**Kick-off: 7 kW AC servo motor**

Builders of machining centres buy our amplifiers but get their feed-axis motors elsewhere. They want both from one supplier. When a motor fails, a fitter swaps it on the machine and the line stands until he is done, so the new motor must drop into existing holes and plugs.

**Performance**
- 7 kW at 2000 rpm (33.4 N m), 100 N m peak, 3000 rpm maximum
- Runs from our 200 V class three-phase amplifier: 33 A continuous, 99 A peak
- Absolute position feedback; turns still counted on the amplifier's battery when power is off
- Shaft limits, each on its own: 2058 N across the tip, 980 N inward along the shaft
- Bearings: 15,000 h at 2000 rpm under the full side load

**Fits existing machines**
- 176 mm square flange, pilot 114.3 (0/−0.025) and 3 mm high, four M12 bolts on a 200 mm circle, tightened from the motor's side
- 35 mm shaft, tip 79 mm ahead of the flange, keyway for a 10 × 8 key, M8 hole in the end
- Customers' plugs, entering from above: four-pole power, size 32-17; ten-way signal, CM10 pattern
- At most 290 mm behind the flange face and 165 mm above the axis; no wider than the flange
- At most 36 kg, with places for standard lifting eyebolts

**Surroundings**
- Coolant spray, air up to 40 °C, no forced cooling
- IP67, except where the shaft comes out; gearbox users must be able to add an oil seal there

**Service**
- The position sensor can be changed from behind, with the motor bolted to the machine.

**Business**
- 6,000 a year
- Works cost below €700

Processes and suppliers are open. Please come back with a layout, the sums behind it, and a plain list of what still needs testing.

**Design reasoning**

**What the brief asks of the structure**

Rated torque is 7000 W / 209.4 rad/s = 33.4 N m. The side load acts 97.5 mm ahead of the front bearing's middle, and the bearings stand 187.5 mm apart. The front one therefore carries 2058 × 285 / 187.5 = 3.13 kN and the rear one 1.07 kN. The flange fixes the width, so torque has to come from a full-diameter stator and from length.

**Torque inside a 176 mm square**

1. **Twelve teeth, eight poles, one coil to a tooth.** The stack is 165 mm outside, 110 mm in the bore and 150 mm long. Rated torque asks a shear of 33.4 / (2π × 0.055² × 0.15) = 11.7 kPa at the bore, which is modest without a fan. A distributed winding would span a pole pitch of about 51 mm, with end turns of some 40 mm against 18 mm here. That adds about 44 mm and passes the 290 mm limit. It is also slower to wind, which the €700 aim decides against.

2. **The lamination is a chain of teeth.** Eleven seams end in hinges and the twelfth is open, so the ring rolls open for winding and is then closed and welded. Each coil has 40 turns of 1.5 mm wire, with four coils in parallel per phase: 33 / 4 / 1.77 = 4.7 A/mm². A hot phase has about 0.054 Ω, so copper loss is 3 × 33² × 0.054 = 176 W. The lamination is blanked as a closed ring, so only about a quarter of the strip ends up in the stack.

3. **Surface magnets on a plain steel tube.** Buried magnets would need a laminated rotor. Neodymium arcs are bonded on and wound with a 0.5 mm aramid band, leaving an air gap of 0.7 mm. At 3000 rpm, 1.27 kg of magnets pull the band with about 14 MPa. Cogging repeats every 15°, so three rows stepped by 5° cancel its main part. Two moulded combs set pitch and step.

**Getting heat out and bolts in**

4. **Extruded 6063-T6 frame.** A cast one would need draft: 1° over 176 mm is 3 mm a side, taken from the stator. An extrusion gives cooling grooves and corner channels along its whole length for one cheap die. The channel walls stand 13.2 mm from the M12 bolts' axes, so an 18 mm socket, about 25 mm across, passes from behind.

5. **The frame is shrunk on with 0.25 mm.** At 105 °C about 0.1 mm is left. That is 2.1 MPa on the stack and, at a friction of 0.15, about 2,000 N m. Pins are not needed.

6. **Gravity die-cast A356 brackets.** Their corners and screw lugs are thick. Pressure die casting would trap pores there and needs a dearer die. Four M8 screws hold each bracket; at 8 kN apiece their friction carries over 400 N m.

**Shaft and bearings**

7. **6308 in front, 6206 behind.** With a rating of about 42 kN, the 6308 lasts (42 / 3.13)³ million turns, or 20,000 h at 2000 rpm. A 6208, at about 32 kN, would give some 9,000 h.

8. **The front bearing locates and the rear one floats.** The warm aluminium grows more than the shaft, so a wave spring loads the rear outer ring, and an O-ring keeps that ring from creeping round. Inward thrust runs through the circlip and the front bearing to a steel retainer. Three M4 screws at 1.5 N m clamp it with 5.6 kN, against 980 N.

9. **C45 shaft, ground.** Its highest nominal bending stress is at the 35 mm shoulder: 2058 × 75 / 4209 = 37 MPa. At the circlip's groove, 34 MPa times a notch factor of about 3.5 makes 120 MPa, where C45 endures some 200. The core is shrunk on without a key.

**A position sensor that comes off from behind**

10. **The encoder is a unit with its own bearings.** A disc on the motor shaft would be shorter, but a new one would have to be centred under a microscope at the machine. Here four screws, reached through notches in the cover, release the complete encoder. An Oldham coupling takes up the shafts' offset. Sprung leaves in its slider carry about 0.14 N m without backlash, where the encoder needs 0.08. A magnet on the encoder's shaft lets the board count turns on battery.

**Keeping coolant out**

11. **Four O-ringed spigots and three gaskets, all FKM.** Each gasket goes from 1.5 to 1.2 mm when metal meets metal. The shaft exit has an empty pocket, 58 mm across and 8 mm deep, for a 40 × 58 × 8 seal.

**Wiring**

Copper rings behind the coils join each phase and the star point. Three leads rise through a rubber collar into a box on the rear bracket. They lie there in loops, so that the power receptacle lifts 55 mm for soldering. Earth has its own M5 screw on a bare boss. A six-wire harness joins the signal receptacle to the encoder board inside the cover.

**How it is made**

- Frame: extruded, sawn, bored, tapped, painted
- Brackets: gravity die cast, turned, drilled; bearing seat and spigot in one chucking
- Connector box, encoder base and cover: A380, pressure die cast, since their walls are thin
- Laminations: progressive die; copper links, retainer and balance rings: blanked
- Insulators, link carrier, combs and coupling slider: moulded PPS with 40% glass, for the heat
- Slot liners and link spacers: PET film so far, die cut
- Coils: enamelled copper wire, wound
- Shaft, encoder shaft and the sleeve between its bearings: turned and ground; rotor core: turned from tube
- Coupling hubs: sintered steel, oil-filled
- Gaskets: FKM, the box's moulded with its collar, the other two die cut
- Encoder and emitter boards: FR4, machine placed
- Bought: bearings, magnets, aramid band, code disc, emitter, read head, receptacles, board connectors, springs, circlip, snap ring, dowels, O-rings, screws

**Order of assembly**

1. Insulate and wind the open stack, close and weld it, fit and fuse the links, varnish.
2. Lower the winding into the frame at 140 °C.
3. Shrink the bare core on the shaft; add rings, combs, magnets and band; magnetise and balance.
4. Clamp the front bearing in its bracket, press the rear bearing and then this bracket on the shaft, and fit the circlip and the coupling's fork.
5. Guide the rotor into the stator and tighten the front screws.
6. Fit the rear bracket with spring and O-rings, drawing the leads through.
7. Fit the box, earth lead and power receptacle.
8. Grease the coupling, screw on the encoder, store its angle to the poles, plug in the harness and close the cover.

**Check against the brief**

| Target | Verdict |
|---|---|
| 33.4 N m at 33 A, 100 N m at 99 A | To be tested; I estimate 34 and 100, so the peak has no margin; if it falls short, the stack must grow |
| 3000 rpm | Not met as it stands: the magnets alone then give about 200 V between leads when hot, the amplifier's whole voltage, and about 218 V when 80 °C cooler, at 0.11% per degree, so torque falls off there; the amplifier must weaken the field, and a test from cold show the torque left |
| Absolute position, turns counted on battery | To be tested |
| Bearing life 15,000 h | Fatigue life met by calculation, 20,000 h; with both limit loads at once, about 14,000 h; grease life at 105 °C to be tested |
| 2058 N across the tip, 980 N inward | Met by calculation: 120 of some 200 MPa in the shaft, 5.6 kN of clamp |
| Flange, shaft, plugs | Met: pilot 114.29 × 3 mm, 13.5 mm holes on 200 mm; shaft 35 mm, tip at 79 mm, 10 mm keyway, M8; 32-17 and CM10 face up |
| 290 mm long, 165 mm high, flange width | Met: 263.5, 149 and 176 mm |
| 36 kg, eyebolts | Mass met: 32 kg; two M8 holes, but they face sideways, so the eyebolts' rating for a pull across the shank must be confirmed before release; the eyebolts must come out before the upper two M12 bolts are tightened, so the lower two are tightened first, on the hoist, and hold the motor |
| 40 °C air, no fan | Not met with PET film, by my estimate; to be tested with the new film |
| IP67, room for a seal | Sealing to be tested; seal pocket met |
| Encoder changed from behind | Met; a new one needs its angle measured and stored |
| Works cost €700 | Not costed; tooth coils, extruded frame and gravity dies serve it; pieces and winding time must be priced before release |
| 6,000 a year | Not shown; the winding of 72,000 coils a year has to be planned |

**Weak spots that stay open**

- PET film is good for about 130 °C, and I estimate the winding at up to 135 °C. The liners and spacers must change to aramid-polyester laminate, good for 155 °C but dearer; the heat run then checks my estimate.
- The winding has no thermometer; overload protection rests on the amplifier. Its designers must show that this suffices, or a thermistor must go in.
- The coupling depends on its grease; dry, the leaves would wear. An endurance run must set when to renew it.
- Where the phase rings' tabs cross the film spacers, only 2 mm of surface parts two phases; a voltage test has to clear it.
- The leads' rubber collar ends about 1 mm short of the bracket's inner edge at the slot's ends. A lead could chafe through to the housing there, so the collar must reach 2 mm deeper.
- The castings keep some sharp inside corners, and the encoder cover's draft and porosity need watching; the corners must be rounded and the draft settled before the dies are cut.

**Next**

1. Draw the film and collar anew: the model that follows still has the old ones, and isn't released with them.
2. Settle the field weakening with the amplifier's designers; the coils' release waits for it.
3. Test torque, speed, position, winding heat, grease life, coupling wear, sealing and the phase rings' insulation.

design.py (build123d, millimetres) builds the pieces and their assembly, and ends with product, the parts list, where each made piece names the folder of its shop programs. Its other words: bodies: what moves as one, the first standing still; joins: how the copies of a body hold; joints: a tree, each at 0 in the pose drawn; cables: drawn only; order: each copy with the way it comes from, and how far; show: about six seconds of the product at work; stands: false if it is held, hung or bolted down; mounted: what a wall, door or bench holds; in_place: wound, tied or threaded where it sits; yearly: how many are made in a year; spec: the ratings, loads, sizes and flows of such a product; drives: what moves each axis; tools: tool points with their payload. Part 1 of 3:

FILE: design.py
"""AC servo motor: 7 kW, 2000 rpm, 200 V class, 176 flange, with an absolute encoder.

Round pieces are built along their own Z, which points to the shaft's tip, with Y up.
Names that end in _Z are places on the motor's axis, measured from the flange face.
"""

from math import atan2, cos, degrees, hypot, radians, sin, tan

from build123d import *


# ---- General
DRAFT, CORE_DRAFT = 1, 2  # degrees, outside and on cores
STOCK, BRACKET_STOCK = 0.6, 1.2  # on machined faces: of pressure die castings, and of the gravity-cast brackets
LEAD_IN, EDGE_BREAK = 0.5, 0.3
BRACKET_PLAY, ENCODER_PLAY, DOWEL_PLAY = 0.08, 0.04, 0.2  # of the spigots, and of each dowel in its loose hole
PITCH = {2.5: 0.45, 3: 0.5, 4: 0.7, 5: 0.8, 8: 1.25}
TAP_DRILL = {2.5: 2.05, 3: 2.5, 4: 3.3, 5: 4.2, 8: 6.8}
CLEARANCE = {2.5: 2.9, 3: 3.2, 4: 4.5, 5: 5.5, 8: 9}
WASHER = {2.5: (5, 0.6), 4: (7, 1.2), 5: (8.8, 1.6), 8: (12.7, 2)}  # spring washers: outside, thickness
DRILL_POINT = 118
CORD, GLAND_DEPTH, GLAND_WIDTH = 1.5, 1.15, 2  # O-rings lie in a step at the mouth of each pilot bore
GASKET_T, GASKET_GAP = 1.5, 1.2  # free, and squeezed when metal meets metal at the screws

# ---- Flange, to the 176 servo standard: pilot 114.3 -0.025, four M12 bolts on a 200 circle
FLANGE, FLANGE_T, FLANGE_CORNER_D = 176, 18, 230
AXIS_HEIGHT = FLANGE / 2
PILOT_D, PILOT_H = 114.29, 3
MOUNT_CIRCLE, MOUNT_D = 200, 13.5
LAND_T = 2
NOTCH_W, NOTCH_DEPTH = 19, 10.5
RECESS_D, RECESS_DEPTH, NOSE_D = 108, 2, 72
SPOT_FACE_D, SPOT_FACE_DEPTH = 8, 3  # seats of the retainer's screws, below the flange face
SEAL_POCKET_D, SEAL_POCKET_DEPTH = 58, 5  # takes the optional oil seal 40 x 58 x 8
SHAFT_HOLE_D, BEARING_RELIEF = 54, (78, 0.5)  # the press's sleeve and the circlip pass through this hole
FRONT_WALL, FRONT_ROOM_D, FRONT_BOSS_D, FRONT_SCREW_BOSS_D = 6.5, 154, 101, 10.4
FRONT_RIB_T, FRONT_RIB_TOP = 3, 15

# ---- Frame
FRAME_Z, FRAME_L = -(FLANGE_T + LAND_T), 176
BODY, SIDE_PANELS, LUGS, LUG_R = 174, 176, 115, 3  # across the lands, the side panels and each side's two lugs
SHELL_D, CHANNEL_R, RIB_R = 173, 2, 0.5  # the floors of the channels and the fine grooves lie on the shell
GROOVE_W, GROOVE_PITCH, GROOVE_FIRST, GROOVES = 5.5, 8, 12.5, 4  # the underside is like the top
SIDE_GROOVE_W, SIDE_GROOVE_AT = 11, 36
SIDE_GROOVE_FLOORS = 164
EXTRUDED_BORE, FRONT_SPIGOT_D, REAR_SPIGOT_D, SPIGOT_L = 161, 163, 166, 5.8  # the stack lies on a shoulder, and ends 2.2 short of the rear spigot
STATOR_SHRINK = 0.25  # the frame goes on at 140 C; at 105 C in service 0.11 is left, which holds 2000 N m
FRONT_GROWTH, REAR_GROWTH = 0.08, 0.16  # the shrink widens the pilot bores by this; they are drawn as it leaves them, and cut so much smaller
TIE_AT = (-46, 78)  # the end screws, repeated at each quarter turn; at 8 kN each, friction holds four times the peak torque
TIE_THREAD, TIE_DRILLED = 21, 24
DOWEL_AT, DOWEL_D, DOWEL_L = (46, 78), 6, 14  # one clocks each bracket
LIFT_Y, LIFT_FROM_END, LIFT_MOUTH = 76.5, 33, 10.5
LIFT_THREAD, LIFT_DRILLED = 13.6, 15.5  # M8 eyebolts to DIN 580 seat on their collars; those to JIS B 1168 take a washer 2 thick

# ---- Rear bracket
REAR_Z, REAR_L, REAR_CHANNEL_R = FRAME_Z - FRAME_L, 29, 6
REAR_WALL, REAR_ROOM_D, REAR_BOSS_D, REAR_HOLE_D = 4.5, 159, 73, 50
REAR_RIB_T, REAR_RIB_TOP, REAR_SCREW_BOSS_TOP = 3, 21, 15
LUG_POCKET_D, TIE_CORE_D = 10, 7  # core out the lugs that have neither screw nor dowel, and the screws' holes
CREEP_GROOVE_DEPTH = 1.25  # an O-ring in the seat keeps the floating bearing's outer ring from creeping round when the aluminium is hot
BOX_SEAT_Y, BOX_SEAT_W = 86.4, 82.4  # the seat is milled only under the box's foot, from a cast pad
LEAD_SLOT_Z, LEAD_SLOT = -209, (30, 14)

# ---- Stator: 12 teeth
STATOR_D, STATOR_BORE, TEETH = 165, 110, 12
STATOR_SEAT_D = STATOR_D - STATOR_SHRINK
LAMINATION_T, LAMINATIONS, PACK = 0.5, 300, 25
STACK_L = LAMINATION_T * LAMINATIONS
STACK_FRONT_Z = -38
STACK_REAR_Z = STACK_FRONT_Z - STACK_L
TOOTH_W, SHOE_AT, YOKE_AT, SLOT_MOUTH, TIP_T = 14.5, 57, 72.5, 2.5, 1.2
HINGE_AT, HINGE_D, TONGUE_AT, TONGUE = 81.3, 1.2, 77.6, 1  # eleven seams end at a hinge in the rim; the twelfth is the open end of the chain of teeth
SEAM_W, OPEN_SEAM = 0.05, 285  # the seams are sheared and have no gap; each is drawn as a hairline
WELD_GROOVE_D, WELD_GROOVE_DEPTH = 4, 1.2
PEG_AT, PEG_HOLE, PEG_D, PEG_L = (76.3, 5), 2.2, 2.05, 2.5  # two pegs locate each insulator on its tooth
LINER_T, LINER_OVERHANG, LINER_PLAY, LINER_FLAP = 0.25, 2.5, 0.03, 15  # the overhang is the creepage way from wire to iron
CHEEK_T, CHEEK_H, CHEEK_DRAFT, SILL_H, FOOT_T = 1.4, 18.5, 0.7, 6, 1.5
ROOT_R = CHEEK_T / 2  # rounds the insulator's inside corners, and the liners' creases that lie in them
INNER_CHEEK_W, OUTER_CHEEK_W, FOOT_W, FOOT_OUT = 27, 34, 22, 78
WIRE_D, ENAMEL, WIRE_PITCH = 1.5, 0.03, 1.6  # IEC 60317 winding wire: 1.5 of copper, 1.56 over its enamel; varnish fills the rest of the pitch
WIRES_A_LAYER, LAYERS, LAST_LAYER_TURNS = 9, 5, 7  # 40 turns lie tight on the liner and on each other
FIRST_WIRE_AT = (SHOE_AT + YOKE_AT - (WIRES_A_LAYER - 1) * WIRE_PITCH) / 2
FIRST_LAYER_AT = TOOTH_W / 2 + LINER_T + WIRE_PITCH / 2
START_AT, TAIL_BEND = (73.5, -4), 3  # the tail at which each coil starts
JOG_FROM, JOG_OUT, JOG_ANGLE = 9, 3.5, 30  # the other tail steps outward, past the links
CARRIER_BORE, CARRIER_WALL, CARRIER_H = 106, 1.5, 8
LINK_BORE, LINK_D, LINK_T, TAB_W, TAB_HOLE = 112.4, 123, 1, 4.7, WIRE_D + 0.05
SPACER_T, SPACER_LIP = 0.5, 1.5
LUG_AT, LUG_ANGLE, LUG_W, LUG_HOLE = 69, 6, 7, 3.2
PHASE_ANGLES, LEAD_D = (90, 60, 120), 4  # where the lugs of U, V and W lie, and their leads' size
LINK_LEVELS = [CHEEK_H + CARRIER_WALL + k * (LINK_T + SPACER_T) for k in range(4)]  # behind the stack: star, U, V, W

# ---- Rotor: 8 poles in three skewed rows
CORE_D, CORE_BORE, CORE_SPIGOT_D = 97.8, 50, 70
POLES, ROWS, SKEW = 8, 3, 5
MAGNET_R, MAGNET_T, MAGNET_EDGE, MAGNET_ARC, MAGNET_GAP = 49, 4.8, 1.9, 42, 0.1  # the glue line under them is 0.1
COMB_T, COMB_H, FINGER_L, FINGER_PLAY, FINGER_TAPER = 1, 1.8, 5, 0.1, 3  # a comb between each two rows sets their pitch and skew
MAGNET_L = round((STACK_L - (ROWS - 1) * COMB_T) / ROWS - MAGNET_GAP, 1)
BAND_T = 0.5  # leaves an air gap of 0.7
RING_D, RING_T = 102, 3
SHRINK = 0.06  # interference of the core and the rings; the core's fit holds 6000 N m, and has no key to unbalance it

# ---- Shaft: the end is 35 +0.01, with a keyway for a 10 x 8 key and an M8 hole
SHAFT_D, SHAFT_TIP_Z, SHAFT_SHOULDER_Z = 35, 79, 4
KEYWAY_W, KEYWAY_DEPTH, KEYWAY_L, KEYWAY_FROM_TIP = 10, 5, 55, 5
END_THREAD, END_DRILLED = 20, 25
FRONT_BEARING, FRONT_BEARING_Z = (40, 90, 23), -30  # 6308 and its rear face; it lasts 20,000 h at 2000 rpm with 2058 N at the tip
REAR_BEARING, REAR_BEARING_Z = (30, 62, 16), -214  # 6206, its rear face
JOURNAL_OVER = 0.012  # m5; the bearings have C3 clearance, for this fit and the warm rotor take up 0.02
CIRCLIP_GROOVE_D, CIRCLIP_T, COLLAR_D, ABUTMENT_D, REAR_ABUTMENT_D = 37.5, 1.75, 56, 50, 37
RETAINER_D, RETAINER_BORE, RETAINER_T, RETAINER_CIRCLE = 107, 79, 4, 98
RETAINER_PILOT, RETAINER_PLAY = 2, 0.1  # its recess centres it on the bearing
RETAINER_ANGLES, RETAINER_NIP = (90, 210, 330), 0.5  # the retainer stands clear of the boss, and clamps the outer ring with its screws at 1.5 N m
WAVE_SPRING, SPRING_GAP = (51, 61, 0.6), 2

# ---- Oldham coupling
STUB_D, STUB_FLAT, STUB_PLAY = 8, 3.3, 0.06  # a flat on each stub drives and clocks its hub, which is slipped on and bonded
FORK_L, FORK_T, FORK_RING_D, FORK_ARM_W, FORK_HUB_D, FORK_HUB_H = 40, 4, 15, 8, 12.5, 1
FORK_SLOT_W, FORK_SLOT_FROM = 3.6, 8
SLIDER_BORE, SLIDER_T, SLIDER_PLAY, TONGUE_H = 14, 1.6, 0.45, 3
TONGUE_SPAN = (10.2, 19.8)  # the slider travels 0.4 each way before a tongue meets the round end of its slot
LEAF_ROOT, LEAF_T, LEAF_SLIT, LEAF_PRELOAD = 11.3, 0.9, 0.8, 0.2  # a leaf presses with 3.7 N: 0.14 N m without backlash, and the encoder asks 0.08 at the motor's fastest start
FORK_Z = REAR_BEARING_Z - 1 - FORK_HUB_H - FORK_T  # the face toward the slider
SLIDER_Z = FORK_Z - SLIDER_PLAY - SLIDER_T / 2
ENCODER_FORK_Z = 2 * SLIDER_Z - FORK_Z

# ---- Encoder
BASE_Z, BASE_T = REAR_Z - REAR_L, 8
COVER_Z, COVER_L, COVER_FLANGE_T = BASE_Z - BASE_T, 30.5, 7
ENCODER_FLANGE_W, ENCODER_FLANGE, ENCODER_CORNER_D, CUP_D, CUP_R = 83, 81, 98, 78, 2.5
ENCODER_SCREW_CIRCLE, COVER_SCREW_ANGLE, BASE_SCREW_ANGLE, COVER_NOTCH_W = 87.5, 34, 52, 9
CUP_WALL, BASE_PILOT_D, COVER_SPIGOT_D, ENCODER_SPIGOT_L = 2, 60, 73.6, 4
BASE_WEB, BASE_ROOM_D, BASE_BOSS_D = (2.5, 5.5), 66, 26  # the web's two faces behind the mounting face
BASE_DOWEL_AT, BASE_DOWEL_D, BASE_DOWEL_L = (0, -36), 3, 8
ENCODER_BEARING, SNAP_RING_T, SNAP_GROOVE_D, SNAP_GROOVE_W = (10, 19, 5), 1, 19.6, 1.1  # 6800
ENCODER_SPRING, ENCODER_SPRING_GAP = (15.5, 18.7, 0.15), 1  # preloads the pair: the rear outer ring is bonded, the front one slides
SLEEVE_BORE, SLEEVE_D, SLEEVE_L = 10.1, 12.5, SNAP_RING_T + ENCODER_SPRING_GAP  # between the inner rings
ENCODER_BEARING_Z = ENCODER_FORK_Z - FORK_T - FORK_HUB_H  # front face of the pair
HUB_Z = ENCODER_BEARING_Z - 2 * ENCODER_BEARING[2] - SLEEVE_L
HUB_D, HUB_T, DISC_D, DISC_BORE, DISC_T, TRACK_R = 26, 2.5, 48, 16, 1, 21  # the disc runs 1.4 clear of the base's cast posts
DISC_PLAY = 0.2  # room to centre the tracks on the running axis before the disc's glue is cured
READ_HEAD, READ_GAP = (3, 3, 1.7), 0.3  # the head's reticle stands this far from the disc's tracks
COUNT_MAGNET = (6, 2.5)  # magnetised across its diameter
BOARD_D, BOARD_FLAT, BOARD_T, POST_CIRCLE, POST_D = 67, 31.5, 1.6, 58, 7
POST_TOP = BASE_Z - HUB_Z + HUB_T + DISC_T + READ_GAP + READ_HEAD[2]
POST_ANGLES = (30, 150, 270)
EMITTER_W, EMITTER_SPAN, EMITTER_CORNER, EMITTER_SCREW_X, EMITTER_SEAT = 28, (15, 30.5), 4, 10, 7.1
LAMP_D, LAMP_RIM_D, LAMP_CAN_H, LAMP_H, LAMP_PITCH, LAMP_LEAD, LAMP_HOLE = 4.7, 5.4, 4.5, 6, 2.54, 0.45, 0.7  # TO-18 can with a collimating lens
HEADER_Y, HEADER_PITCH, HEADER_PIN, HEADER_HOLE = 28, 2.54, 0.64, 1
HEADER_H, HEADER_MATING, HEADER_TAIL, HEADER_SOCKET_H, CONTACT_W = 2.5, 6, 2.6, 8.5, 1.4
SOCKET_Y, SOCKET, SOCKET_PITCH, PLUG_L, PLUG_GRIP = 3, (10.8, 4.1, 4.3), 1.25, 5.7, 0.06  # JST GH, six ways
HARNESS_LOOP_Z, HARNESS_LOOP_R = -255, 17

# ---- Signal receptacle, CM10-R10P
SIGNAL_Z, SIGNAL_SEAT_Y, SIGNAL_FLANGE, SIGNAL_FLANGE_T, SIGNAL_SCREWS = -252, 40.2, 23, 1.5, 18
SIGNAL_SHELL_D, SIGNAL_SHELL_H = 15, 9.5
SIGNAL_BACK_D, SIGNAL_HOLE_D, SIGNAL_PAD_Y, SIGNAL_TAIL = 12.6, 13, 32.8, 9.5
SIGNAL_GASKET_D, SIGNAL_POCKET_D = 18.7, 20.6
SIGNAL_PINS = [(x * 2.6, y * 2.5) for y, row in ((1, (-1, 0, 1)), (0, (-1.5, -0.5, 0.5, 1.5)), (-1, (-1, 0, 1))) for x in row]

# ---- Connector box (X along the motor, Z up) and power receptacle, to the sizes of MS3102A 32-17P
BOX_Z, BOX, BOX_H = -191.8, 59, 35.2
BOX_FOOT, BOX_FOOT_H, BOX_FOOT_Z = (28, 82), 7.1, -210.5
BOX_SCREWS, BOX_PAD, BOX_PAD_DEPTH, PAD_CUTTER = (19, 72), 10, 0.5, 8
BOX_ROOM, BOX_ROOM_CORNER, BOX_FLOOR, BOX_CORE_D, BOX_CORE_H = 51, 14.5, 3, 6.5, 21
BOX_CHANNEL, BOX_STOP_D = 63, 6.5  # the foot stands on either side of its gasket, and the receptacle on four stops
COLLAR_T, COLLAR_DEPTH = 1.2, 7.5  # the gasket's collar keeps the leads off the edges of both slots
EARTH_AT, EARTH_TURN, EARTH_BOSS_D, EARTH_BOSS_H = (6, 0), 215, 11, 13  # the boss is milled bare and masked from the paint
POWER_FLANGE, POWER_FLANGE_T, POWER_SCREWS = 57.2, 3.2, 44.5
POWER_BARREL_D, POWER_BORE, POWER_H, POWER_PINS, POWER_PIN_D, POWER_PIN_H = 50.4, 45.2, 25, 15.4, 5.7, 23
POWER_BACK_D, POWER_BACK_L, POWER_CUP_L = 43, 4, 10
PIN_COLLAR_D, PIN_COLLAR_T = 8, 2  # holds each pin in the insert


# ---- Sketch helpers
def polar(r, angle):
    return r * cos(radians(angle)), r * sin(radians(angle))


def lean(height, angle=DRAFT):
    """How far a drafted wall leans over its height."""
    return height * tan(radians(angle))


def quarters(x, y):
    return [(x, y), (-y, x), (-x, -y), (y, -x)]


def corners(x, y):
    return [(x, y), (-x, y), (-x, -y), (x, -y)]


def outline(points, plane=Plane.XY):
    """A closed outline through (u, v), or (u, v, corner radius)."""
    area = sum(a[0] * b[1] - a[1] * b[0] for a, b in zip(points, points[1:] + points[:1]))
    with BuildSketch(plane) as sketch:
        Polygon(*[p[:2] for p in (points if area > 0 else points[::-1])], align=None)
        for radius in {p[2] for p in points if len(p) > 2}:
            fillet([sketch.vertices().sort_by_distance((*p[:2], 0))[0] for p in points if p[2:] == (radius,)], radius)
    return sketch.sketch


def half_section(points):
    """A section through (radius, z), to revolve about Z."""
    return outline(points, Plane.XZ)


def disc(d, z, places=((0, 0),)):
    with BuildSketch(Plane.XY.offset(z)) as sketch:
        with Locations(*places):
            Circle(d / 2)
    return sketch.sketch


def blind_hole(d, depth, thread=None, thread_depth=0, mouth=None):
    """A drilled hole with its point, from z = 0 down; a thread is plain at its major diameter."""
    top = thread or d
    mouth = mouth or top + 0.6
    wall = [(top / 2, -thread_depth), (d / 2, -thread_depth)] if thread else []
    with BuildPart() as hole:
        revolve(half_section([(0, 1), (mouth / 2, 1), (mouth / 2, 0), (top / 2, (top - mouth) / 2), *wall, (d / 2, -depth),
                              (0, -depth - d / 2 / tan(radians(DRILL_POINT / 2)))]), Axis.Z)
    return hole.part


def tapped_hole(size, thread_depth, drilled, mouth=None):
    return blind_hole(TAP_DRILL[size], drilled, size, thread_depth, mouth)


def rim_at(part, z):
    """The outline of the part's largest flat face at this level."""
    return part.faces().filter_by(Plane.XY).filter_by_position(Axis.Z, z - 0.01, z + 0.01).sort_by(SortBy.AREA)[-1].outer_wire()


def facing(origin, way):
    """The place of a hole's mouth or a screw's head on a face that looks along way."""
    return Plane(origin, z_dir=way).location


def housing_outline(z, channel_radius):
    """The body's outline: a round shell with a pair of lugs on each side."""
    with BuildSketch(Plane.XY.offset(z)) as sketch:
        RectangleRounded(BODY, LUGS, LUG_R)
        RectangleRounded(LUGS, BODY, LUG_R)
        Circle(SHELL_D / 2)
        fillet([v for v in sketch.vertices() if abs(min(abs(v.X), abs(v.Y)) - LUGS / 2) < 0.01 and hypot(v.X, v.Y) < BODY / 2], channel_radius)
    return sketch.sketch


def clipped_plate(width, height, corner_d, z):
    with BuildSketch(Plane.XY.offset(z)) as sketch:
        Rectangle(width, height)
        Circle(corner_d / 2, mode=Mode.INTERSECT)
        fillet(sketch.vertices(), 1)
    return sketch.sketch


def ribs(z, inner, outer, thickness, angles, offsets=(0,)):
    with BuildSketch(Plane.XY.offset(z)) as sketch:
        with Locations(*[Rot(0, 0, a) * Pos((inner + outer) / 2, side) for a in angles for side in offsets]):
            Rectangle(outer - inner, thickness)
    return sketch.sketch


def thread(size, start, way, length):
    """An inside thread, for the list of pieces."""
    return {"male": False, "d": size, "pitch": PITCH[size], "from": list(start), "to": list(Vector(start) + Vector(way) * length)}


UP, DOWN = (0, 0, 1), (0, 0, -1)
TOOTH_ANGLES = [360 / TEETH * k for k in range(TEETH)]
TIES = quarters(*TIE_AT)
IDLE_LUGS = quarters(*DOWEL_AT)[1:]
MOUNTS = [polar(MOUNT_CIRCLE / 2, 45 + 90 * k) for k in range(4)]
RETAINER_SCREWS = [polar(RETAINER_CIRCLE / 2, a) for a in RETAINER_ANGLES]
BASE_SCREW_ANGLES = (BASE_SCREW_ANGLE, 180 - BASE_SCREW_ANGLE, 180 + BASE_SCREW_ANGLE, -BASE_SCREW_ANGLE)
BASE_SCREWS = [polar(ENCODER_SCREW_CIRCLE / 2, a) for a in BASE_SCREW_ANGLES]
COVER_SCREWS = corners(*polar(ENCODER_SCREW_CIRCLE / 2, COVER_SCREW_ANGLE))
POSTS = [polar(POST_CIRCLE / 2, a) for a in POST_ANGLES]
EMITTER_SCREWS = [(side * EMITTER_SCREW_X, TRACK_R - 1) for side in (-1, 1)]
HEADER_PINS = [(side * HEADER_PITCH / 2, HEADER_Y) for side in (-1, 1)]
LAMP_PINS = [(side * LAMP_PITCH / 2, TRACK_R) for side in (-1, 1)]
LIFT_HOLES = [((-LUGS / 2, LIFT_Y, -LIFT_FROM_END), (-1, 0, 0)), ((LUGS / 2, LIFT_Y, LIFT_FROM_END - FRAME_L), (1, 0, 0))]
BOX_HOLES = [(BOX_FOOT_Z - BOX_Z + x, y) for x, y in corners(BOX_SCREWS[0] / 2, BOX_SCREWS[1] / 2)]
BOX_SEAT_HOLES = [(y, BOX_SEAT_Y, x + BOX_Z - REAR_Z) for x, y in BOX_HOLES]
POWER_HOLES = corners(POWER_SCREWS / 2, POWER_SCREWS / 2)
SIGNAL_HOLES = corners(SIGNAL_SCREWS / 2, SIGNAL_SCREWS / 2)
SIGNAL_SEAT_HOLES = [(x, SIGNAL_SEAT_Y, SIGNAL_Z - COVER_Z + y) for x, y in SIGNAL_HOLES]
# Tapped holes: size, depth of thread, depth of the drill
BOX_SEAT_TAP, BASE_TAP, POWER_TAP, EARTH_TAP = (5, 10.2, 12), (4, 8.5, 11), (4, 9.5, 12), (5, 8.7, 10)
POST_TAP, SIGNAL_TAP = (3, 6, 8), (2.5, 4.7, 5.7)


# ---- Housing
def frame_section():
    with BuildSketch() as section:
        add(housing_outline(0, CHANNEL_R))
        Rectangle(SIDE_PANELS, 2 * SIDE_GROOVE_AT)
        with BuildSketch(mode=Mode.SUBTRACT):
            with Locations(*[(side * (GROOVE_FIRST + k * GROOVE_PITCH), 0) for side in (-1, 1) for k in range(GROOVES)]):
                Rectangle(GROOVE_W, 2 * BODY)
            with Locations((0, SIDE_GROOVE_AT), (0, -SIDE_GROOVE_AT)):
                Rectangle(2 * BODY, SIDE_GROOVE_W)
                Rectangle(SIDE_GROOVE_FLOORS, SIDE_GROOVE_W, mode=Mode.SUBTRACT)
            Circle(SHELL_D / 2, mode=Mode.SUBTRACT)
        fillet([v for v in section.vertices() if max(abs(v.X), abs(v.Y)) > BODY / 2 - 0.001 and min(abs(v.X), abs(v.Y)) < LUGS / 2 - LUG_R - 1], RIB_R)
        Circle(EXTRUDED_BORE / 2, mode=Mode.SUBTRACT)
    return section.sketch


def mouth(r, z, way):
    """The step for an O-ring at the mouth of a pilot bore of radius r, whose face at z looks along way."""
    floor = z - way * GLAND_WIDTH
    return [(r + GLAND_DEPTH + 0.3, z), (r + GLAND_DEPTH, z - way * 0.3), (r + GLAND_DEPTH, floor), (r + 0.3, floor), (r, floor - way * 0.3)]


STATOR_STOP = STACK_FRONT_Z - FRAME_Z
FRAME_REAR_PILOT = [*mouth(REAR_SPIGOT_D / 2, -FRAME_L, -1), (REAR_SPIGOT_D / 2, STACK_REAR_Z - FRAME_Z - LEAD_IN)]
FRAME_SEAT = [(STATOR_SEAT_D / 2, STACK_REAR_Z - FRAME_Z), (STATOR_SEAT_D / 2, STATOR_STOP)]
FRAME_FRONT_PILOT = [*mouth(FRONT_SPIGOT_D / 2, 0, 1), (FRONT_SPIGOT_D / 2, STATOR_STOP)]


def make_frame():
    with BuildPart() as frame:
        extrude(frame_section(), FRAME_L, dir=DOWN)
        chamfer(rim_at(frame, 0).edges() + rim_at(frame, -FRAME_L).edges(), EDGE_BREAK)
        revolve(half_section([(0, -FRAME_L), *FRAME_REAR_PILOT, *FRAME_SEAT, *FRAME_FRONT_PILOT[::-1], (0, 0)]), Axis.Z, mode=Mode.SUBTRACT)
        for z, way in ((0, UP), (-FRAME_L, DOWN)):
            with Locations(*[facing((*p, z), way) for p in TIES]):
                add(tapped_hole(8, TIE_THREAD, TIE_DRILLED), mode=Mode.SUBTRACT)
            with Locations(facing((*DOWEL_AT, z), way)):
                add(blind_hole(DOWEL_D + DOWEL_PLAY, DOWEL_L / 2 + 1), mode=Mode.SUBTRACT)
        with Locations(*[facing(*hole) for hole in LIFT_HOLES]):
            add(tapped_hole(8, LIFT_THREAD, LIFT_DRILLED, LIFT_MOUTH), mode=Mode.SUBTRACT)
    return frame.part


def spigot(d, root, length, play):
    """The outside of a spigot, from its lead-in to its root; length is signed."""
    r, end = (d - play) / 2, root + length
    return [(r - LEAD_IN, end), (r, end - LEAD_IN * length / abs(length)), (r, root)]


FRONT_SEAT_R, FRONT_SHOULDER_Z, FRONT_BOSS_Z = FRONT_BEARING[1] / 2, FRONT_BEARING_Z + FRONT_BEARING[2], FRONT_BEARING_Z + RETAINER_PILOT + RETAINER_NIP
FRONT_PILOT = [(PILOT_D / 2 - LEAD_IN, PILOT_H), (PILOT_D / 2, PILOT_H - LEAD_IN), (PILOT_D / 2, 0)]
RECESS_RIMS = [(RECESS_D / 2 + EDGE_BREAK, PILOT_H), (RECESS_D / 2 - EDGE_BREAK, PILOT_H - 2 * EDGE_BREAK), (NOSE_D / 2 + EDGE_BREAK, PILOT_H - 2 * EDGE_BREAK), (NOSE_D / 2 - EDGE_BREAK, PILOT_H)]
FRONT_POCKET = [(SEAL_POCKET_D / 2 + LEAD_IN, PILOT_H), (SEAL_POCKET_D / 2, PILOT_H - LEAD_IN), (SEAL_POCKET_D / 2, -SEAL_POCKET_DEPTH)]
RELIEF_R, RELIEF_Z = BEARING_RELIEF[0] / 2, FRONT_SHOULDER_Z + BEARING_RELIEF[1]
FRONT_SEAT = [(FRONT_SEAT_R + LEAD_IN, FRONT_BOSS_Z), (FRONT_SEAT_R, FRONT_BOSS_Z + LEAD_IN), (FRONT_SEAT_R, FRONT_SHOULDER_Z),
              (RELIEF_R, FRONT_SHOULDER_Z), (RELIEF_R, RELIEF_Z), (SHAFT_HOLE_D / 2, RELIEF_Z), (SHAFT_HOLE_D / 2, -SEAL_POCKET_DEPTH)]
FRONT_SPIGOT = spigot(FRONT_SPIGOT_D, FRAME_Z, -SPIGOT_L, BRACKET_PLAY)
FRONT_SHUT_Z = (RELIEF_Z - SEAL_POCKET_DEPTH) / 2  # where the die's halves meet in the shaft hole


def front_bracket_casting():
    stock = BRACKET_STOCK
    top, rim, boss_end = PILOT_H + stock, FRAME_Z - SPIGOT_L - stock, FRONT_BOSS_Z - stock
    hole, pocket, pilot = SHAFT_HOLE_D / 2 - stock, SEAL_POCKET_D / 2 - stock, PILOT_D / 2 + stock
    room, outside, seat = FRONT_ROOM_D / 2, FRONT_SPIGOT_D / 2 + stock, FRONT_SEAT_R - stock
    with BuildPart() as casting:
        extrude(clipped_plate(FLANGE, FLANGE, FLANGE_CORNER_D, -FLANGE_T), FLANGE_T + stock, taper=DRAFT)
        extrude(housing_outline(-FLANGE_T, REAR_CHANNEL_R), -LAND_T - stock, taper=CORE_DRAFT)
        # The land is flush with the flange above and below, and where the frame's side panels meet it
        for size in ((LUGS - 2 * LUG_R, FLANGE), (SIDE_PANELS, 2 * SIDE_GROOVE_AT - SIDE_GROOVE_W)):
            with BuildSketch(Plane.XY.offset(-FLANGE_T)):
                Rectangle(*size)
            extrude(amount=-LAND_T - stock, taper=CORE_DRAFT)
        Cylinder(room + 2, 4 * FLANGE_T, mode=Mode.SUBTRACT)
        revolve(half_section([
            (hole - 0.2, FRONT_SHUT_Z), (hole, stock - SEAL_POCKET_DEPTH), (pocket - 0.3, stock - SEAL_POCKET_DEPTH), (pocket + 0.1, top),
            (NOSE_D / 2, top), (NOSE_D / 2 + 0.5, -RECESS_DEPTH, 1), (RECESS_D / 2 - 0.5, -RECESS_DEPTH, 1), (RECESS_D / 2, top),
            (pilot, top), (pilot + 0.2, stock), (outside, stock), (outside + 0.1, FRAME_Z - stock), (outside - 0.1, rim),
            (room + 0.5, rim), (room - 0.3, -FRONT_WALL, 3), (FRONT_BOSS_D / 2 + 0.7, -FRONT_WALL, 2), (FRONT_BOSS_D / 2, boss_end),
            (seat + 0.2, boss_end), (seat - 0.4, FRONT_SHOULDER_Z - stock), (RELIEF_R - stock, FRONT_SHOULDER_Z - stock), (RELIEF_R - stock - 1, RELIEF_Z - stock), (hole, RELIEF_Z - stock)]), Axis.Z)
        # Bosses of the retainer's screws, each tied to the rim by a pair of ribs, and single ribs between them
        extrude(disc(FRONT_SCREW_BOSS_D, 0.5 - FRONT_WALL, RETAINER_SCREWS), boss_end + FRONT_WALL - 0.5, taper=CORE_DRAFT)
        extrude(ribs(0.2 - FRONT_WALL, FRONT_SEAT_R + 3, room + 2, FRONT_RIB_T + 0.7, RETAINER_ANGLES, (-4.5, 4.5)), FRONT_WALL - 0.2 - FRONT_RIB_TOP, taper=CORE_DRAFT)
        extrude(ribs(0.2 - FRONT_WALL, FRONT_SEAT_R + 3, room + 2, FRONT_RIB_T + 0.7, [a + 60 for a in RETAINER_ANGLES]), FRONT_WALL - 0.2 - FRONT_RIB_TOP, taper=CORE_DRAFT)
        # Edge notches for the heads of the end screws
        with BuildSketch(Plane.XY.offset(-NOTCH_DEPTH)) as notches:
            with Locations(*[Rot(0, 0, 90 * k) * Pos(TIE_AT[0], TIE_AT[1] + NOTCH_W / 2 + 2) for k in range(4)]):
                SlotCenterToCenter(NOTCH_W, NOTCH_W - 0.6, rotation=90)
        extrude(notches.sketch, NOTCH_DEPTH + stock, taper=-CORE_DRAFT, mode=Mode.SUBTRACT)
    return casting.part


def make_front_bracket():
    with BuildPart() as bracket:
        add(front_bracket_casting())
        rim, boss = FRAME_Z - SPIGOT_L, FRONT_ROOM_D / 2 - 10
        revolve(half_section([(0, 10), (FLANGE, 10), (FLANGE, 0), *FRONT_PILOT[::-1], *RECESS_RIMS, *FRONT_POCKET, *FRONT_SEAT[::-1],
                              (boss, FRONT_BOSS_Z), (boss, rim), *FRONT_SPIGOT, (FLANGE, FRAME_Z), (FLANGE, -40), (0, -40)]), Axis.Z, mode=Mode.SUBTRACT)
        for d, places in ((MOUNT_D, MOUNTS), (CLEARANCE[8], TIES), (CLEARANCE[4], RETAINER_SCREWS)):
            extrude(disc(d, 0, places), -30, mode=Mode.SUBTRACT)
        extrude(disc(SPOT_FACE_D, 0, RETAINER_SCREWS), -SPOT_FACE_DEPTH, mode=Mode.SUBTRACT)
        with Locations(facing((*DOWEL_AT, FRAME_Z), DOWN)):
            add(blind_hole(DOWEL_D, DOWEL_L / 2 + 1), mode=Mode.SUBTRACT)
        mouths = [edge for edge in bracket.edges().filter_by(GeomType.CIRCLE) if abs(edge.radius - MOUNT_D / 2) < 0.01]
        chamfer(rim_at(bracket, 0).edges() + rim_at(bracket, FRAME_Z).edges() + mouths, EDGE_BREAK)
    return bracket.part


REAR_SEAT_R, REAR_BOSS_Z, SPRING_SEAT_Z = REAR_BEARING[1] / 2 + 0.01, -1, REAR_BEARING_Z - SPRING_GAP - REAR_Z
REAR_SEAT = [(REAR_SEAT_R + LEAD_IN, REAR_BOSS_Z), (REAR_SEAT_R, REAR_BOSS_Z - LEAD_IN), (REAR_SEAT_R, SPRING_SEAT_Z),
             (REAR_HOLE_D / 2, SPRING_SEAT_Z), (REAR_HOLE_D / 2, ENCODER_SPIGOT_L - REAR_L)]
REAR_RECESS = [*mouth(BASE_PILOT_D / 2, -REAR_L, -1), (BASE_PILOT_D / 2, ENCODER_SPIGOT_L - REAR_L)]
REAR_SPIGOT = spigot(REAR_SPIGOT_D, 0, SPIGOT_L, BRACKET_PLAY)
CREEP_GROOVE_R, CREEP_GROOVE_Z = REAR_SEAT_R + CREEP_GROOVE_DEPTH, REAR_BEARING_Z + REAR_BEARING[2] / 2 - REAR_Z


def rear_bracket_casting():
    stock = BRACKET_STOCK
    rim, floor, back = SPIGOT_L + stock, REAR_WALL - REAR_L, -REAR_L - stock
    room, outside, seat = REAR_ROOM_D / 2, REAR_SPIGOT_D / 2 + stock, REAR_SEAT_R - stock
    hole, recess, recess_z = REAR_HOLE_D / 2 - stock, BASE_PILOT_D / 2 - stock, ENCODER_SPIGOT_L - REAR_L - stock
    with BuildPart() as casting:
        extrude(housing_outline(stock, REAR_CHANNEL_R), back - stock, taper=DRAFT)
        with BuildSketch(Plane.XY.offset(stock)) as box_seat:
            with Locations((0, BOX_SEAT_Y)):
                Rectangle(BOX_SEAT_W - stock, 2 * (stock + lean(REAR_L)))
        extrude(box_seat.sketch, back - stock, taper=DRAFT)
        Cylinder(room + 2, 4 * REAR_L, mode=Mode.SUBTRACT)
        revolve(half_section([
            (hole - 0.1, floor + 1), (hole + 0.1, SPRING_SEAT_Z + stock), (seat - 0.5, SPRING_SEAT_Z + stock), (seat + 0.2, REAR_BOSS_Z + stock),
            (REAR_BOSS_D / 2, REAR_BOSS_Z + stock), (REAR_BOSS_D / 2 + 0.8, floor, 2), (room - 0.7, floor, 3), (room + 0.3, rim),
            (outside - 0.1, rim), (outside + 0.1, stock), (outside + 0.1, back), (recess + 0.1, back), (recess - 0.2, recess_z), (hole + 0.1, recess_z)]), Axis.Z)
        # Bosses of the encoder's screws, tied to the bearing's boss; the top has no rib, for the leads pass there
        extrude(disc(9.6, floor - 0.5, BASE_SCREWS), -REAR_SCREW_BOSS_TOP - floor + 0.5, taper=CORE_DRAFT)
        extrude(ribs(floor - 0.5, REAR_BOSS_D / 2 - 2, ENCODER_SCREW_CIRCLE / 2, 2 * REAR_RIB_T, BASE_SCREW_ANGLES), -REAR_SCREW_BOSS_TOP - floor, taper=CORE_DRAFT)
        extrude(ribs(floor - 0.5, REAR_BOSS_D / 2 - 2, room + 1, REAR_RIB_T + 0.4, range(150, 450, 60)), -REAR_RIB_TOP - floor + 0.5, taper=CORE_DRAFT)
        # The lugs are cored out: by a pocket, or from both faces by the hole of their screw
        extrude(disc(LUG_POCKET_D, stock, IDLE_LUGS), floor - stock, taper=CORE_DRAFT, mode=Mode.SUBTRACT)
        for face in (stock, back):
            extrude(disc(TIE_CORE_D, face, TIES), -REAR_L / 2 - face, taper=CORE_DRAFT, mode=Mode.SUBTRACT)
    return casting.part


def make_rear_bracket():
    with BuildPart() as bracket:
        add(rear_bracket_casting())
        inner = REAR_ROOM_D / 2 - 10
        revolve(half_section([(0, 10), (BODY, 10), (BODY, 0), *REAR_SPIGOT[::-1], (inner, SPIGOT_L), (inner, REAR_BOSS_Z), *REAR_SEAT, *REAR_RECESS[::-1],
                              (BODY, -REAR_L), (BODY, -40), (0, -40)]), Axis.Z, mode=Mode.SUBTRACT)
        extrude(disc(2 * CREEP_GROOVE_R, CREEP_GROOVE_Z), GLAND_WIDTH / 2, both=True, mode=Mode.SUBTRACT)
        extrude(disc(CLEARANCE[8], 0, TIES), -REAR_L, mode=Mode.SUBTRACT)
        with Locations((*DOWEL_AT, 0)):
            add(blind_hole(DOWEL_D, DOWEL_L / 2 + 1), mode=Mode.SUBTRACT)
        with Locations(*[facing((*p, -REAR_L), DOWN) for p in BASE_SCREWS]):
            add(tapped_hole(*BASE_TAP), mode=Mode.SUBTRACT)
        with Locations(facing((*BASE_DOWEL_AT, -REAR_L), DOWN)):
            add(blind_hole(BASE_DOWEL_D, BASE_DOWEL_L / 2 + 1), mode=Mode.SUBTRACT)
        chamfer(rim_at(bracket, 0).edges() + rim_at(bracket, -REAR_L).edges(), EDGE_BREAK)
        # The box's seat, and the way for the leads
        with Locations((0, BOX_SEAT_Y + 2, 0)):
            Box(BOX_SEAT_W, 4, 4 * REAR_L, mode=Mode.SUBTRACT)
        with BuildSketch(Plane.XZ.offset(-BOX_SEAT_Y)):
            with Locations((0, LEAD_SLOT_Z - REAR_Z)):
                SlotOverall(*LEAD_SLOT)
        extrude(amount=10, mode=Mode.SUBTRACT)
        with Locations(*[facing(p, (0, 1, 0)) for p in BOX_SEAT_HOLES]):
            add(tapped_hole(*BOX_SEAT_TAP), mode=Mode.SUBTRACT)
    return bracket.part


RETAINER_SEAT_R = FRONT_SEAT_R + RETAINER_PLAY / 2
RETAINER_SEAT = [(RETAINER_SEAT_R + 0.3, RETAINER_T), (RETAINER_SEAT_R, RETAINER_T - 0.3), (RETAINER_SEAT_R, RETAINER_T - RETAINER_PILOT), (RETAINER_BORE / 2, RETAINER_T - RETAINER_PILOT)]


def make_bearing_retainer():
    with BuildPart() as retainer:
        revolve(half_section([(RETAINER_BORE / 2, 0), (RETAINER_D / 2, 0), (RETAINER_D / 2, RETAINER_T), *RETAINER_SEAT]), Axis.Z)
        extrude(disc(4, 0, RETAINER_SCREWS), RETAINER_T, mode=Mode.SUBTRACT)
    return retainer.part


# ---- Stator
def slot_corners():
    """One slot, on the X axis between two teeth, from the bore round to the bore."""
    half = 180 / TEETH
    on_tooth = lambda x, y: tuple(Vector(x, -y).rotate(Axis.Z, half))[:2]
    side = [(STATOR_BORE / 2 - 1, SLOT_MOUTH / 2), (STATOR_BORE / 2 + TIP_T, SLOT_MOUTH / 2), (*on_tooth(SHOE_AT, TOOTH_W / 2), 0.5), (*on_tooth(YOKE_AT, TOOTH_W / 2), 0.5)]
    return [(x, -y, *r) for x, y, *r in side] + [(YOKE_AT / cos(radians(half)), 0)] + side[::-1]


SEAM = [(YOKE_AT / cos(radians(180 / TEETH)) - 0.5, 0), (TONGUE_AT - TONGUE, 0), (TONGUE_AT, TONGUE), (TONGUE_AT + TONGUE, 0), (HINGE_AT, 0)]
SEAM_ANGLES = [360 / TEETH * (k + 0.5) for k in range(TEETH)]
SEAMS = [(a, SEAM + [(STATOR_D / 2 - WELD_GROOVE_DEPTH + 0.1, 0)] * (a == OPEN_SEAM)) for a in SEAM_ANGLES]
HINGES = [polar(HINGE_AT, a) for a in SEAM_ANGLES if a != OPEN_SEAM]
PEGS = [(PEG_AT[0], side * PEG_AT[1]) for side in (-1, 1)]
WELD_GROOVE_AT = (STATOR_D + WELD_GROOVE_D) / 2 - WELD_GROOVE_DEPTH
CLOSING_GROOVE = polar(WELD_GROOVE_AT, OPEN_SEAM)  # takes the weld that closes the open seam


def lamination_rim():
    """The rim has a groove for a weld behind each tooth."""
    with BuildSketch() as rim:
        Circle(STATOR_D / 2)
        with PolarLocations(WELD_GROOVE_AT, TEETH):
            Circle(WELD_GROOVE_D / 2, mode=Mode.SUBTRACT)
    return rim.sketch


def make_lamination():
    """A chain of twelve jointed teeth, each parted from the next by a seam with a tongue and groove."""
    slot = outline(slot_corners())
    seams = [Rot(0, 0, a) * outline([(x, y - SEAM_W / 2) for x, y in seam] + [(x, y + SEAM_W / 2) for x, y in seam[::-1]]) for a, seam in SEAMS]
    with BuildPart() as lamination:
        with BuildSketch():
            add(lamination_rim())
            Circle(STATOR_BORE / 2, mode=Mode.SUBTRACT)
            with PolarLocations(0, TEETH, 180 / TEETH):
                add(slot, mode=Mode.SUBTRACT)
            add(seams, mode=Mode.SUBTRACT)
            with Locations(CLOSING_GROOVE):
                Circle(WELD_GROOVE_D / 2, mode=Mode.SUBTRACT)
            with Locations(*HINGES):
                Circle(HINGE_D / 2, mode=Mode.SUBTRACT)
            with PolarLocations(0, TEETH), Locations(*PEGS):
                Circle(PEG_HOLE / 2, mode=Mode.SUBTRACT)
        extrude(amount=LAMINATION_T)
    return lamination.part


def slot_middle(x, gap):
    """The point at x that lies gap short of the slot's middle, measured from the corner of shoe and tooth."""
    half = radians(180 / TEETH)
    return x - SHOE_AT, x * tan(half) - gap / cos(half) - TOOTH_W / 2


LINER_L, LINER_W = STACK_L + 2 * LINER_OVERHANG, YOKE_AT - SHOE_AT
FLAP_END_AT = YOKE_AT - LINER_FLAP * cos(radians(180 / TEETH))
# The outside of the film: from the slot's mouth along shoe, tooth and yoke, and back down the slot's middle
LINER_PATH = [slot_middle(SHOE_AT, 2 * LINER_PLAY + LINER_T * sin(radians(180 / TEETH))), (0, 0), (LINER_W, 0), slot_middle(YOKE_AT, LINER_PLAY), slot_middle(FLAP_END_AT, LINER_PLAY)]


def liner(flap):
    """Wraps one side of a coil, and closes its half of the slot's mouth. Its back lies on the tooth's flank, at y = 0."""
    t, (mouth_end, shoe, yoke, fold, flap_end) = LINER_T, LINER_PATH
    inward, inner_fold = polar(t, 180 / TEETH - 90), slot_middle(YOKE_AT - t, LINER_PLAY + t)
    end = [(*fold, 2 * t), flap_end, (flap_end[0] + inward[0], flap_end[1] + inward[1]), (*inner_fold, t)] if flap else [fold, (LINER_W - t, fold[1])]
    with BuildPart() as film:
        extrude(outline([mouth_end, (*shoe, ROOT_R), (*yoke, ROOT_R), *end, (LINER_W - t, t, ROOT_R - t), (t, t, ROOT_R - t), (t, mouth_end[1])]), LINER_L)
    return film.part


def make_slot_liner():
    return liner(False)


def make_flap_liner():
    """One of each slot's two liners runs on down the slot's middle, and parts the phases."""
    return liner(True)


NOSE_H = LINER_OVERHANG + LINER_T + TOOTH_W / 2


def insulator_nose():
    """The round bar that the coil turns over; it runs through to the back of the outer cheek."""
    nose, taper = TOOTH_W / 2, lean(CHEEK_H, CHEEK_DRAFT)
    with BuildPart() as bar:
        extrude(outline([(-nose, 0), (nose, 0), (nose - 0.05, NOSE_H, nose - 0.1), (0.05 - nose, NOSE_H, nose - 0.1)], Plane.YZ.offset(SHOE_AT - 1)), LINER_W + 3)
        extrude(outline([(SHOE_AT - 1, 0), (YOKE_AT + CHEEK_T + taper, 0), (YOKE_AT + CHEEK_T, CHEEK_H), (SHOE_AT - 1, CHEEK_H)], Plane.XZ), TOOTH_W, both=True, mode=Mode.INTERSECT)
    return bar.part

def make_insulator():
    """The cap on one end of a tooth: a round nose that the coil turns over, between two cheeks. Nose and cheeks back the liners' ends. z = 0 lies on the stack."""
    inner, outer = SHOE_AT, YOKE_AT
    taper, nose = lean(CHEEK_H, CHEEK_DRAFT), TOOTH_W / 2
    with BuildPart() as insulator:
        for face, way, width in ((inner, -1, INNER_CHEEK_W), (outer, 1, OUTER_CHEEK_W)):
            with BuildPart():
                extrude(outline([(-width / 2, 0), (width / 2, 0), (width / 2 - taper, CHEEK_H, 8), (taper - width / 2, CHEEK_H, 8)], Plane.YZ.offset(face)), way * 2)
                extrude(outline([(face, 0), (face + way * (CHEEK_T + taper), 0), (face + way * CHEEK_T, CHEEK_H), (face + way * taper, CHEEK_H)], Plane.XZ), width, both=True, mode=Mode.INTERSECT)
        add(insulator_nose())
        roots = [edge for edge in insulator.edges() if abs((edge @ 0.5).Y) <= nose and 0.1 < (edge @ 0.5).Z < NOSE_H + 0.1 and LINER_W / 2 < abs((edge @ 0.5).X - (inner + outer) / 2) < LINER_W / 2 + taper]
        fillet(roots, ROOT_R)
        # The gap through which the coil's start leaves, over the nose and a sill that covers the yoke
        with BuildPart(mode=Mode.SUBTRACT):
            extrude(outline([(5.5, SILL_H), (5.5 + taper, CHEEK_H), (-11 - taper, CHEEK_H), (-11, SILL_H, ROOT_R)], Plane.YZ.offset(outer - 1)), 4)
            add(insulator_nose(), mode=Mode.SUBTRACT)
        back = outer + CHEEK_T + taper - lean(FOOT_T, CHEEK_DRAFT)
        extrude(outline([(outer + 1, 0), (FOOT_OUT, 0), (FOOT_OUT, FOOT_T), (back, FOOT_T, ROOT_R), (back - lean(1, CHEEK_DRAFT), FOOT_T + 1), (outer + 1, FOOT_T + 1)], Plane.XZ), FOOT_W / 2, both=True)
        extrude(disc(PEG_D, 0, PEGS), -PEG_L, taper=CORE_DRAFT)
        # The nose is cored out from the stack's side
        core, top = nose - CHEEK_T, NOSE_H - CHEEK_T
        with BuildPart(mode=Mode.SUBTRACT) as hollow:
            extrude(outline([(-core, 0), (core, 0), (core - 0.2, top, core - 0.4), (0.2 - core, top, core - 0.4)], Plane.YZ.offset(inner)), outer - inner)
            extrude(outline([(inner + 0.1, 0), (outer - 0.1, 0), (outer - 0.4, NOSE_H), (inner + 0.4, NOSE_H)], Plane.XZ), TOOTH_W, both=True, mode=Mode.INTERSECT)
            fillet([edge for edge in hollow.edges() if (edge @ 0.5).Z > 0.1 and abs((edge @ 0.5).X - (inner + outer) / 2) > 1], ROOT_R)
    return insulator.part


def coil_legs():
    """Where the wire passes through the slots, in the order of winding: layer on layer, in and out along the tooth."""
    top = WIRES_A_LAYER - 1
    turns = [(top, 0)] + [(n if layer % 2 else top - n, layer) for layer in range(LAYERS) for n in range(1, 1 + (LAST_LAYER_TURNS if layer == LAYERS - 1 else top))]
    legs = []
    for (place, layer), (_, following) in zip(turns, turns[1:] + turns[-1:]):
        legs += [Vector(FIRST_WIRE_AT + place * WIRE_PITCH, side * (FIRST_LAYER_AT + n * WIRE_PITCH)) for side, n in ((1, layer), (-1, following))]
    return legs


COIL_START, COIL_FINISH = Vector(START_AT), coil_legs()[-1] + Vector(JOG_OUT, 0)
JOG_L = (JOG_OUT - 2 * TAIL_BEND * (1 - cos(radians(JOG_ANGLE)))) / sin(radians(JOG_ANGLE))  # straight, between its two bends
START_TAIL, FINISH_TAIL = LINK_LEVELS[-1] + LINK_T + 0.8, LINK_LEVELS[0] + LINK_T + 0.4


def make_coil():
    """Drawn over its enamel. Both tails stand out at the rear, toward -Z, and are stripped behind the cheeks; z = 0 is the stack's rear face."""
    legs, along, out = coil_legs(), Vector(UP), Vector(1, 0)
    inward = (legs[0] - COIL_START).normalized()
    rear, front = -LINER_OVERHANG, STACK_L + LINER_OVERHANG
    slant = out * sin(radians(JOG_ANGLE)) - along * cos(radians(JOG_ANGLE))
    chord = (slant - along) * TAIL_BEND * tan(radians(JOG_ANGLE / 2))
    with BuildPart() as coil:
        with BuildLine() as wire:
            tail = Line(COIL_START - along * CHEEK_H, COIL_START + along * (rear - FIRST_LAYER_AT - TAIL_BEND))
            kink = TangentArc(tail @ 1, tail @ 1 + (inward + along) * TAIL_BEND, tangent=along)
            over = Line(kink @ 1, legs[0] + along * rear - (inward + along) * FIRST_LAYER_AT)
            TangentArc(over @ 1, legs[0] + along * rear, tangent=inward)
            for n, (leg, following) in enumerate(zip(legs, legs[1:])):
                start, end = (along * z for z in ((rear, front), (front, rear))[n % 2])
                Line(leg + start, leg + end)
                TangentArc(leg + end, following + end, tangent=end - start)
            last = Line(legs[-1] + along * front, legs[-1] - along * JOG_FROM)
            away = TangentArc(last @ 1, last @ 1 + chord, tangent=-along)
            jog = Line(away @ 1, away @ 1 + slant * JOG_L)
            back = TangentArc(jog @ 1, jog @ 1 + chord, tangent=slant)
            Line(back @ 1, COIL_FINISH - along * CHEEK_H)
        with BuildSketch(Plane(tail @ 0)):
            Circle(WIRE_D / 2 + ENAMEL)
        sweep(path=wire.wire())
        for place, length in ((COIL_START, START_TAIL), (COIL_FINISH, FINISH_TAIL)):
            extrude(disc(WIRE_D, -CHEEK_H, [place]), CHEEK_H - length)
    return coil.part


def make_link_carrier():
    """A shelf for the links, with a lip that centres it in the insulators. z = 0 lies on their cheeks."""
    bore, wall, lip = CARRIER_BORE / 2, CARRIER_BORE / 2 + CARRIER_WALL, SHOE_AT - CHEEK_T - 0.3
    with BuildPart() as carrier:
        revolve(half_section([(bore, 0), (bore + 0.1, 2), (lip - 0.4, 2), (lip, 1.2), (lip, 0, 0.3), (LINK_D / 2 + 1, 0), (LINK_D / 2 + 1, -CARRIER_WALL),
                              (wall + 0.1, -CARRIER_WALL, CARRIER_WALL / 2), (wall - 0.05, -CARRIER_H), (bore + 0.15, -CARRIER_H)]), Axis.Z)
    return carrier.part


def link_outline(tabs):
    """A flat ring with round-ended tabs, each given as (radius, angle, width, hole)."""
    with BuildSketch() as sketch:
        Circle(LINK_D / 2)
        for r, angle, width, hole in tabs:
            with Locations(Rot(0, 0, angle) * Pos((r + LINK_BORE / 2) / 2, 0)):
                SlotCenterToCenter(r - LINK_BORE / 2, width)
        fillet([v for v in sketch.vertices() if abs(hypot(v.X, v.Y) - LINK_D / 2) < 0.01 and abs(v.Y) > 0.01], 0.6)
        Circle(LINK_BORE / 2, mode=Mode.SUBTRACT)
        for r, angle, width, hole in tabs:
            with Locations(polar(r, angle)):
                Circle(hole / 2, mode=Mode.SUBTRACT)
    return sketch.sketch


def tabs_for(tail, count):
    return [(tail.length, degrees(atan2(tail.Y, tail.X)) + 360 / count * k, TAB_W, TAB_HOLE) for k in range(count)]


PHASE_TABS = [*tabs_for(COIL_START, TEETH // 3), (LUG_AT, LUG_ANGLE, LUG_W, LUG_HOLE)]
STAR_TABS = tabs_for(COIL_FINISH, TEETH)


def make_phase_link():
    """Joins the starts of every third coil, and has a lug for the phase's lead."""
    with BuildPart() as link:
        extrude(link_outline(PHASE_TABS), LINK_T)
    return link.part


def make_star_link():
    """Joins the ends of all twelve coils."""
    with BuildPart() as link:
        extrude(link_outline(STAR_TABS), LINK_T)
    return link.part


def make_link_spacer():
    with BuildPart() as spacer:
        with BuildSketch():
            Circle(LINK_D / 2 + SPACER_LIP)
            Circle(LINK_BORE / 2 - SPACER_LIP, mode=Mode.SUBTRACT)
        extrude(amount=SPACER_T)
    return spacer.part


# ---- Rotor
CORE_FRONT_Z, CORE_REAR_Z = STACK_FRONT_Z + RING_T, STACK_REAR_Z - RING_T
KEYWAY_Z = SHAFT_TIP_Z - KEYWAY_FROM_TIP - KEYWAY_L / 2
FRONT_JOURNAL_R, REAR_JOURNAL_R = (FRONT_BEARING[0] + JOURNAL_OVER) / 2, (REAR_BEARING[0] + JOURNAL_OVER) / 2
CORE_SEAT_R, STUB_R = (CORE_BORE + SHRINK) / 2, (STUB_D - STUB_PLAY) / 2
STUB_ROOT_Z = FORK_Z + FORK_T + FORK_HUB_H
# Each half of the shaft's outline rises from its end to the collar
SHAFT_FRONT = [(SHAFT_D / 2 - 1, SHAFT_TIP_Z), (SHAFT_D / 2, SHAFT_TIP_Z - 1), (SHAFT_D / 2, SHAFT_SHOULDER_Z, 0.8),
               (FRONT_JOURNAL_R - LEAD_IN, SHAFT_SHOULDER_Z), (FRONT_JOURNAL_R, SHAFT_SHOULDER_Z - 1), (FRONT_JOURNAL_R, FRONT_BEARING_Z, 0.8),
               (ABUTMENT_D / 2, FRONT_BEARING_Z), (ABUTMENT_D / 2, FRONT_BEARING_Z - 1), (COLLAR_D / 2, FRONT_BEARING_Z - 2.5), (COLLAR_D / 2, CORE_FRONT_Z)]
SHAFT_REAR = [(STUB_R - 0.4, FORK_Z), (STUB_R, FORK_Z + 0.7), (STUB_R, STUB_ROOT_Z), (REAR_JOURNAL_R - LEAD_IN, STUB_ROOT_Z), (REAR_JOURNAL_R, REAR_BEARING_Z),
              (REAR_JOURNAL_R, REAR_BEARING_Z + REAR_BEARING[2], 0.8), (REAR_ABUTMENT_D / 2, REAR_BEARING_Z + REAR_BEARING[2]), (REAR_ABUTMENT_D / 2, CORE_REAR_Z - 1, 0.8),
              (CORE_SEAT_R - LEAD_IN, CORE_REAR_Z - 1), (CORE_SEAT_R, CORE_REAR_Z + 0.5), (CORE_SEAT_R, CORE_FRONT_Z, 0.8), (COLLAR_D / 2, CORE_FRONT_Z)]
CIRCLIP_GROOVE_W, CENTRE_HOLE = CIRCLIP_T + 0.1, 3


def make_shaft():
    with BuildPart() as shaft:
        revolve(half_section([(0, SHAFT_TIP_Z), *SHAFT_FRONT, *SHAFT_REAR[-2::-1], (CENTRE_HOLE / 2, FORK_Z), (0, FORK_Z + CENTRE_HOLE / 2 / tan(radians(30)))]), Axis.Z)
        with BuildSketch(Plane.XY.offset(FRONT_SHOULDER_Z)):
            Circle(COLLAR_D / 2)
            Circle(CIRCLIP_GROOVE_D / 2, mode=Mode.SUBTRACT)
        extrude(amount=CIRCLIP_GROOVE_W, mode=Mode.SUBTRACT)
        with Locations((0, 0, SHAFT_TIP_Z)):
            add(tapped_hole(8, END_THREAD, END_DRILLED, 10), mode=Mode.SUBTRACT)
        with BuildSketch(Plane.YZ.offset(KEYWAY_DEPTH - SHAFT_D / 2)):
            with Locations((0, KEYWAY_Z)):
                SlotOverall(KEYWAY_L, KEYWAY_W, rotation=90)
        extrude(amount=-KEYWAY_DEPTH, mode=Mode.SUBTRACT)
        chamfer([edge for edge in shaft.edges(Select.LAST) if abs(hypot((edge @ 0.5).X, (edge @ 0.5).Y) - SHAFT_D / 2) < 0.01], EDGE_BREAK)
        with Locations((STUB_PLAY / 2 - STUB_FLAT, 0, STUB_ROOT_Z)):
            Box(STUB_D, STUB_D, STUB_D, align=(Align.MAX, Align.CENTER, Align.MAX), mode=Mode.SUBTRACT)
    return shaft.part


CORE_L = CORE_FRONT_Z - CORE_REAR_Z
CORE_END = [(CORE_SPIGOT_D / 2 - LEAD_IN, 0), (CORE_SPIGOT_D / 2, -LEAD_IN), (CORE_SPIGOT_D / 2, -RING_T), (CORE_D / 2 - LEAD_IN, -RING_T), (CORE_D / 2, -RING_T - LEAD_IN)]
CORE_MOUTH = [(CORE_BORE / 2 + 1, 0), (CORE_BORE / 2, -1)]


def make_rotor_core():
    half = CORE_MOUTH[::-1] + CORE_END
    with BuildPart() as core:
        revolve(half_section(half + [(r, -CORE_L - z) for r, z in half[::-1]]), Axis.Z)
    return core.part


RING_R = (CORE_SPIGOT_D - SHRINK) / 2
RING_BORE = [(RING_R + LEAD_IN, 0), (RING_R, LEAD_IN), (RING_R, RING_T - LEAD_IN), (RING_R + LEAD_IN, RING_T)]


def make_balance_ring():
    """Shields the magnets' ends; it is spot-drilled when the rotor is balanced."""
    with BuildPart() as ring:
        revolve(half_section([*RING_BORE, (RING_D / 2, RING_T), (RING_D / 2, 0)]), Axis.Z)
    return ring.part


def make_magnet():
    r, half = MAGNET_R, MAGNET_ARC / 2
    with BuildPart() as magnet:
        with BuildSketch():
            with BuildLine():
                ThreePointArc(polar(r, -half), (r, 0), polar(r, half))
                ThreePointArc(polar(r + MAGNET_EDGE, -half), (r + MAGNET_T, 0), polar(r + MAGNET_EDGE, half))
                for side in (-half, half):
                    Line(polar(r, side), polar(r + MAGNET_EDGE, side))
            make_face()
        extrude(amount=MAGNET_L, dir=UP)
    return magnet.part
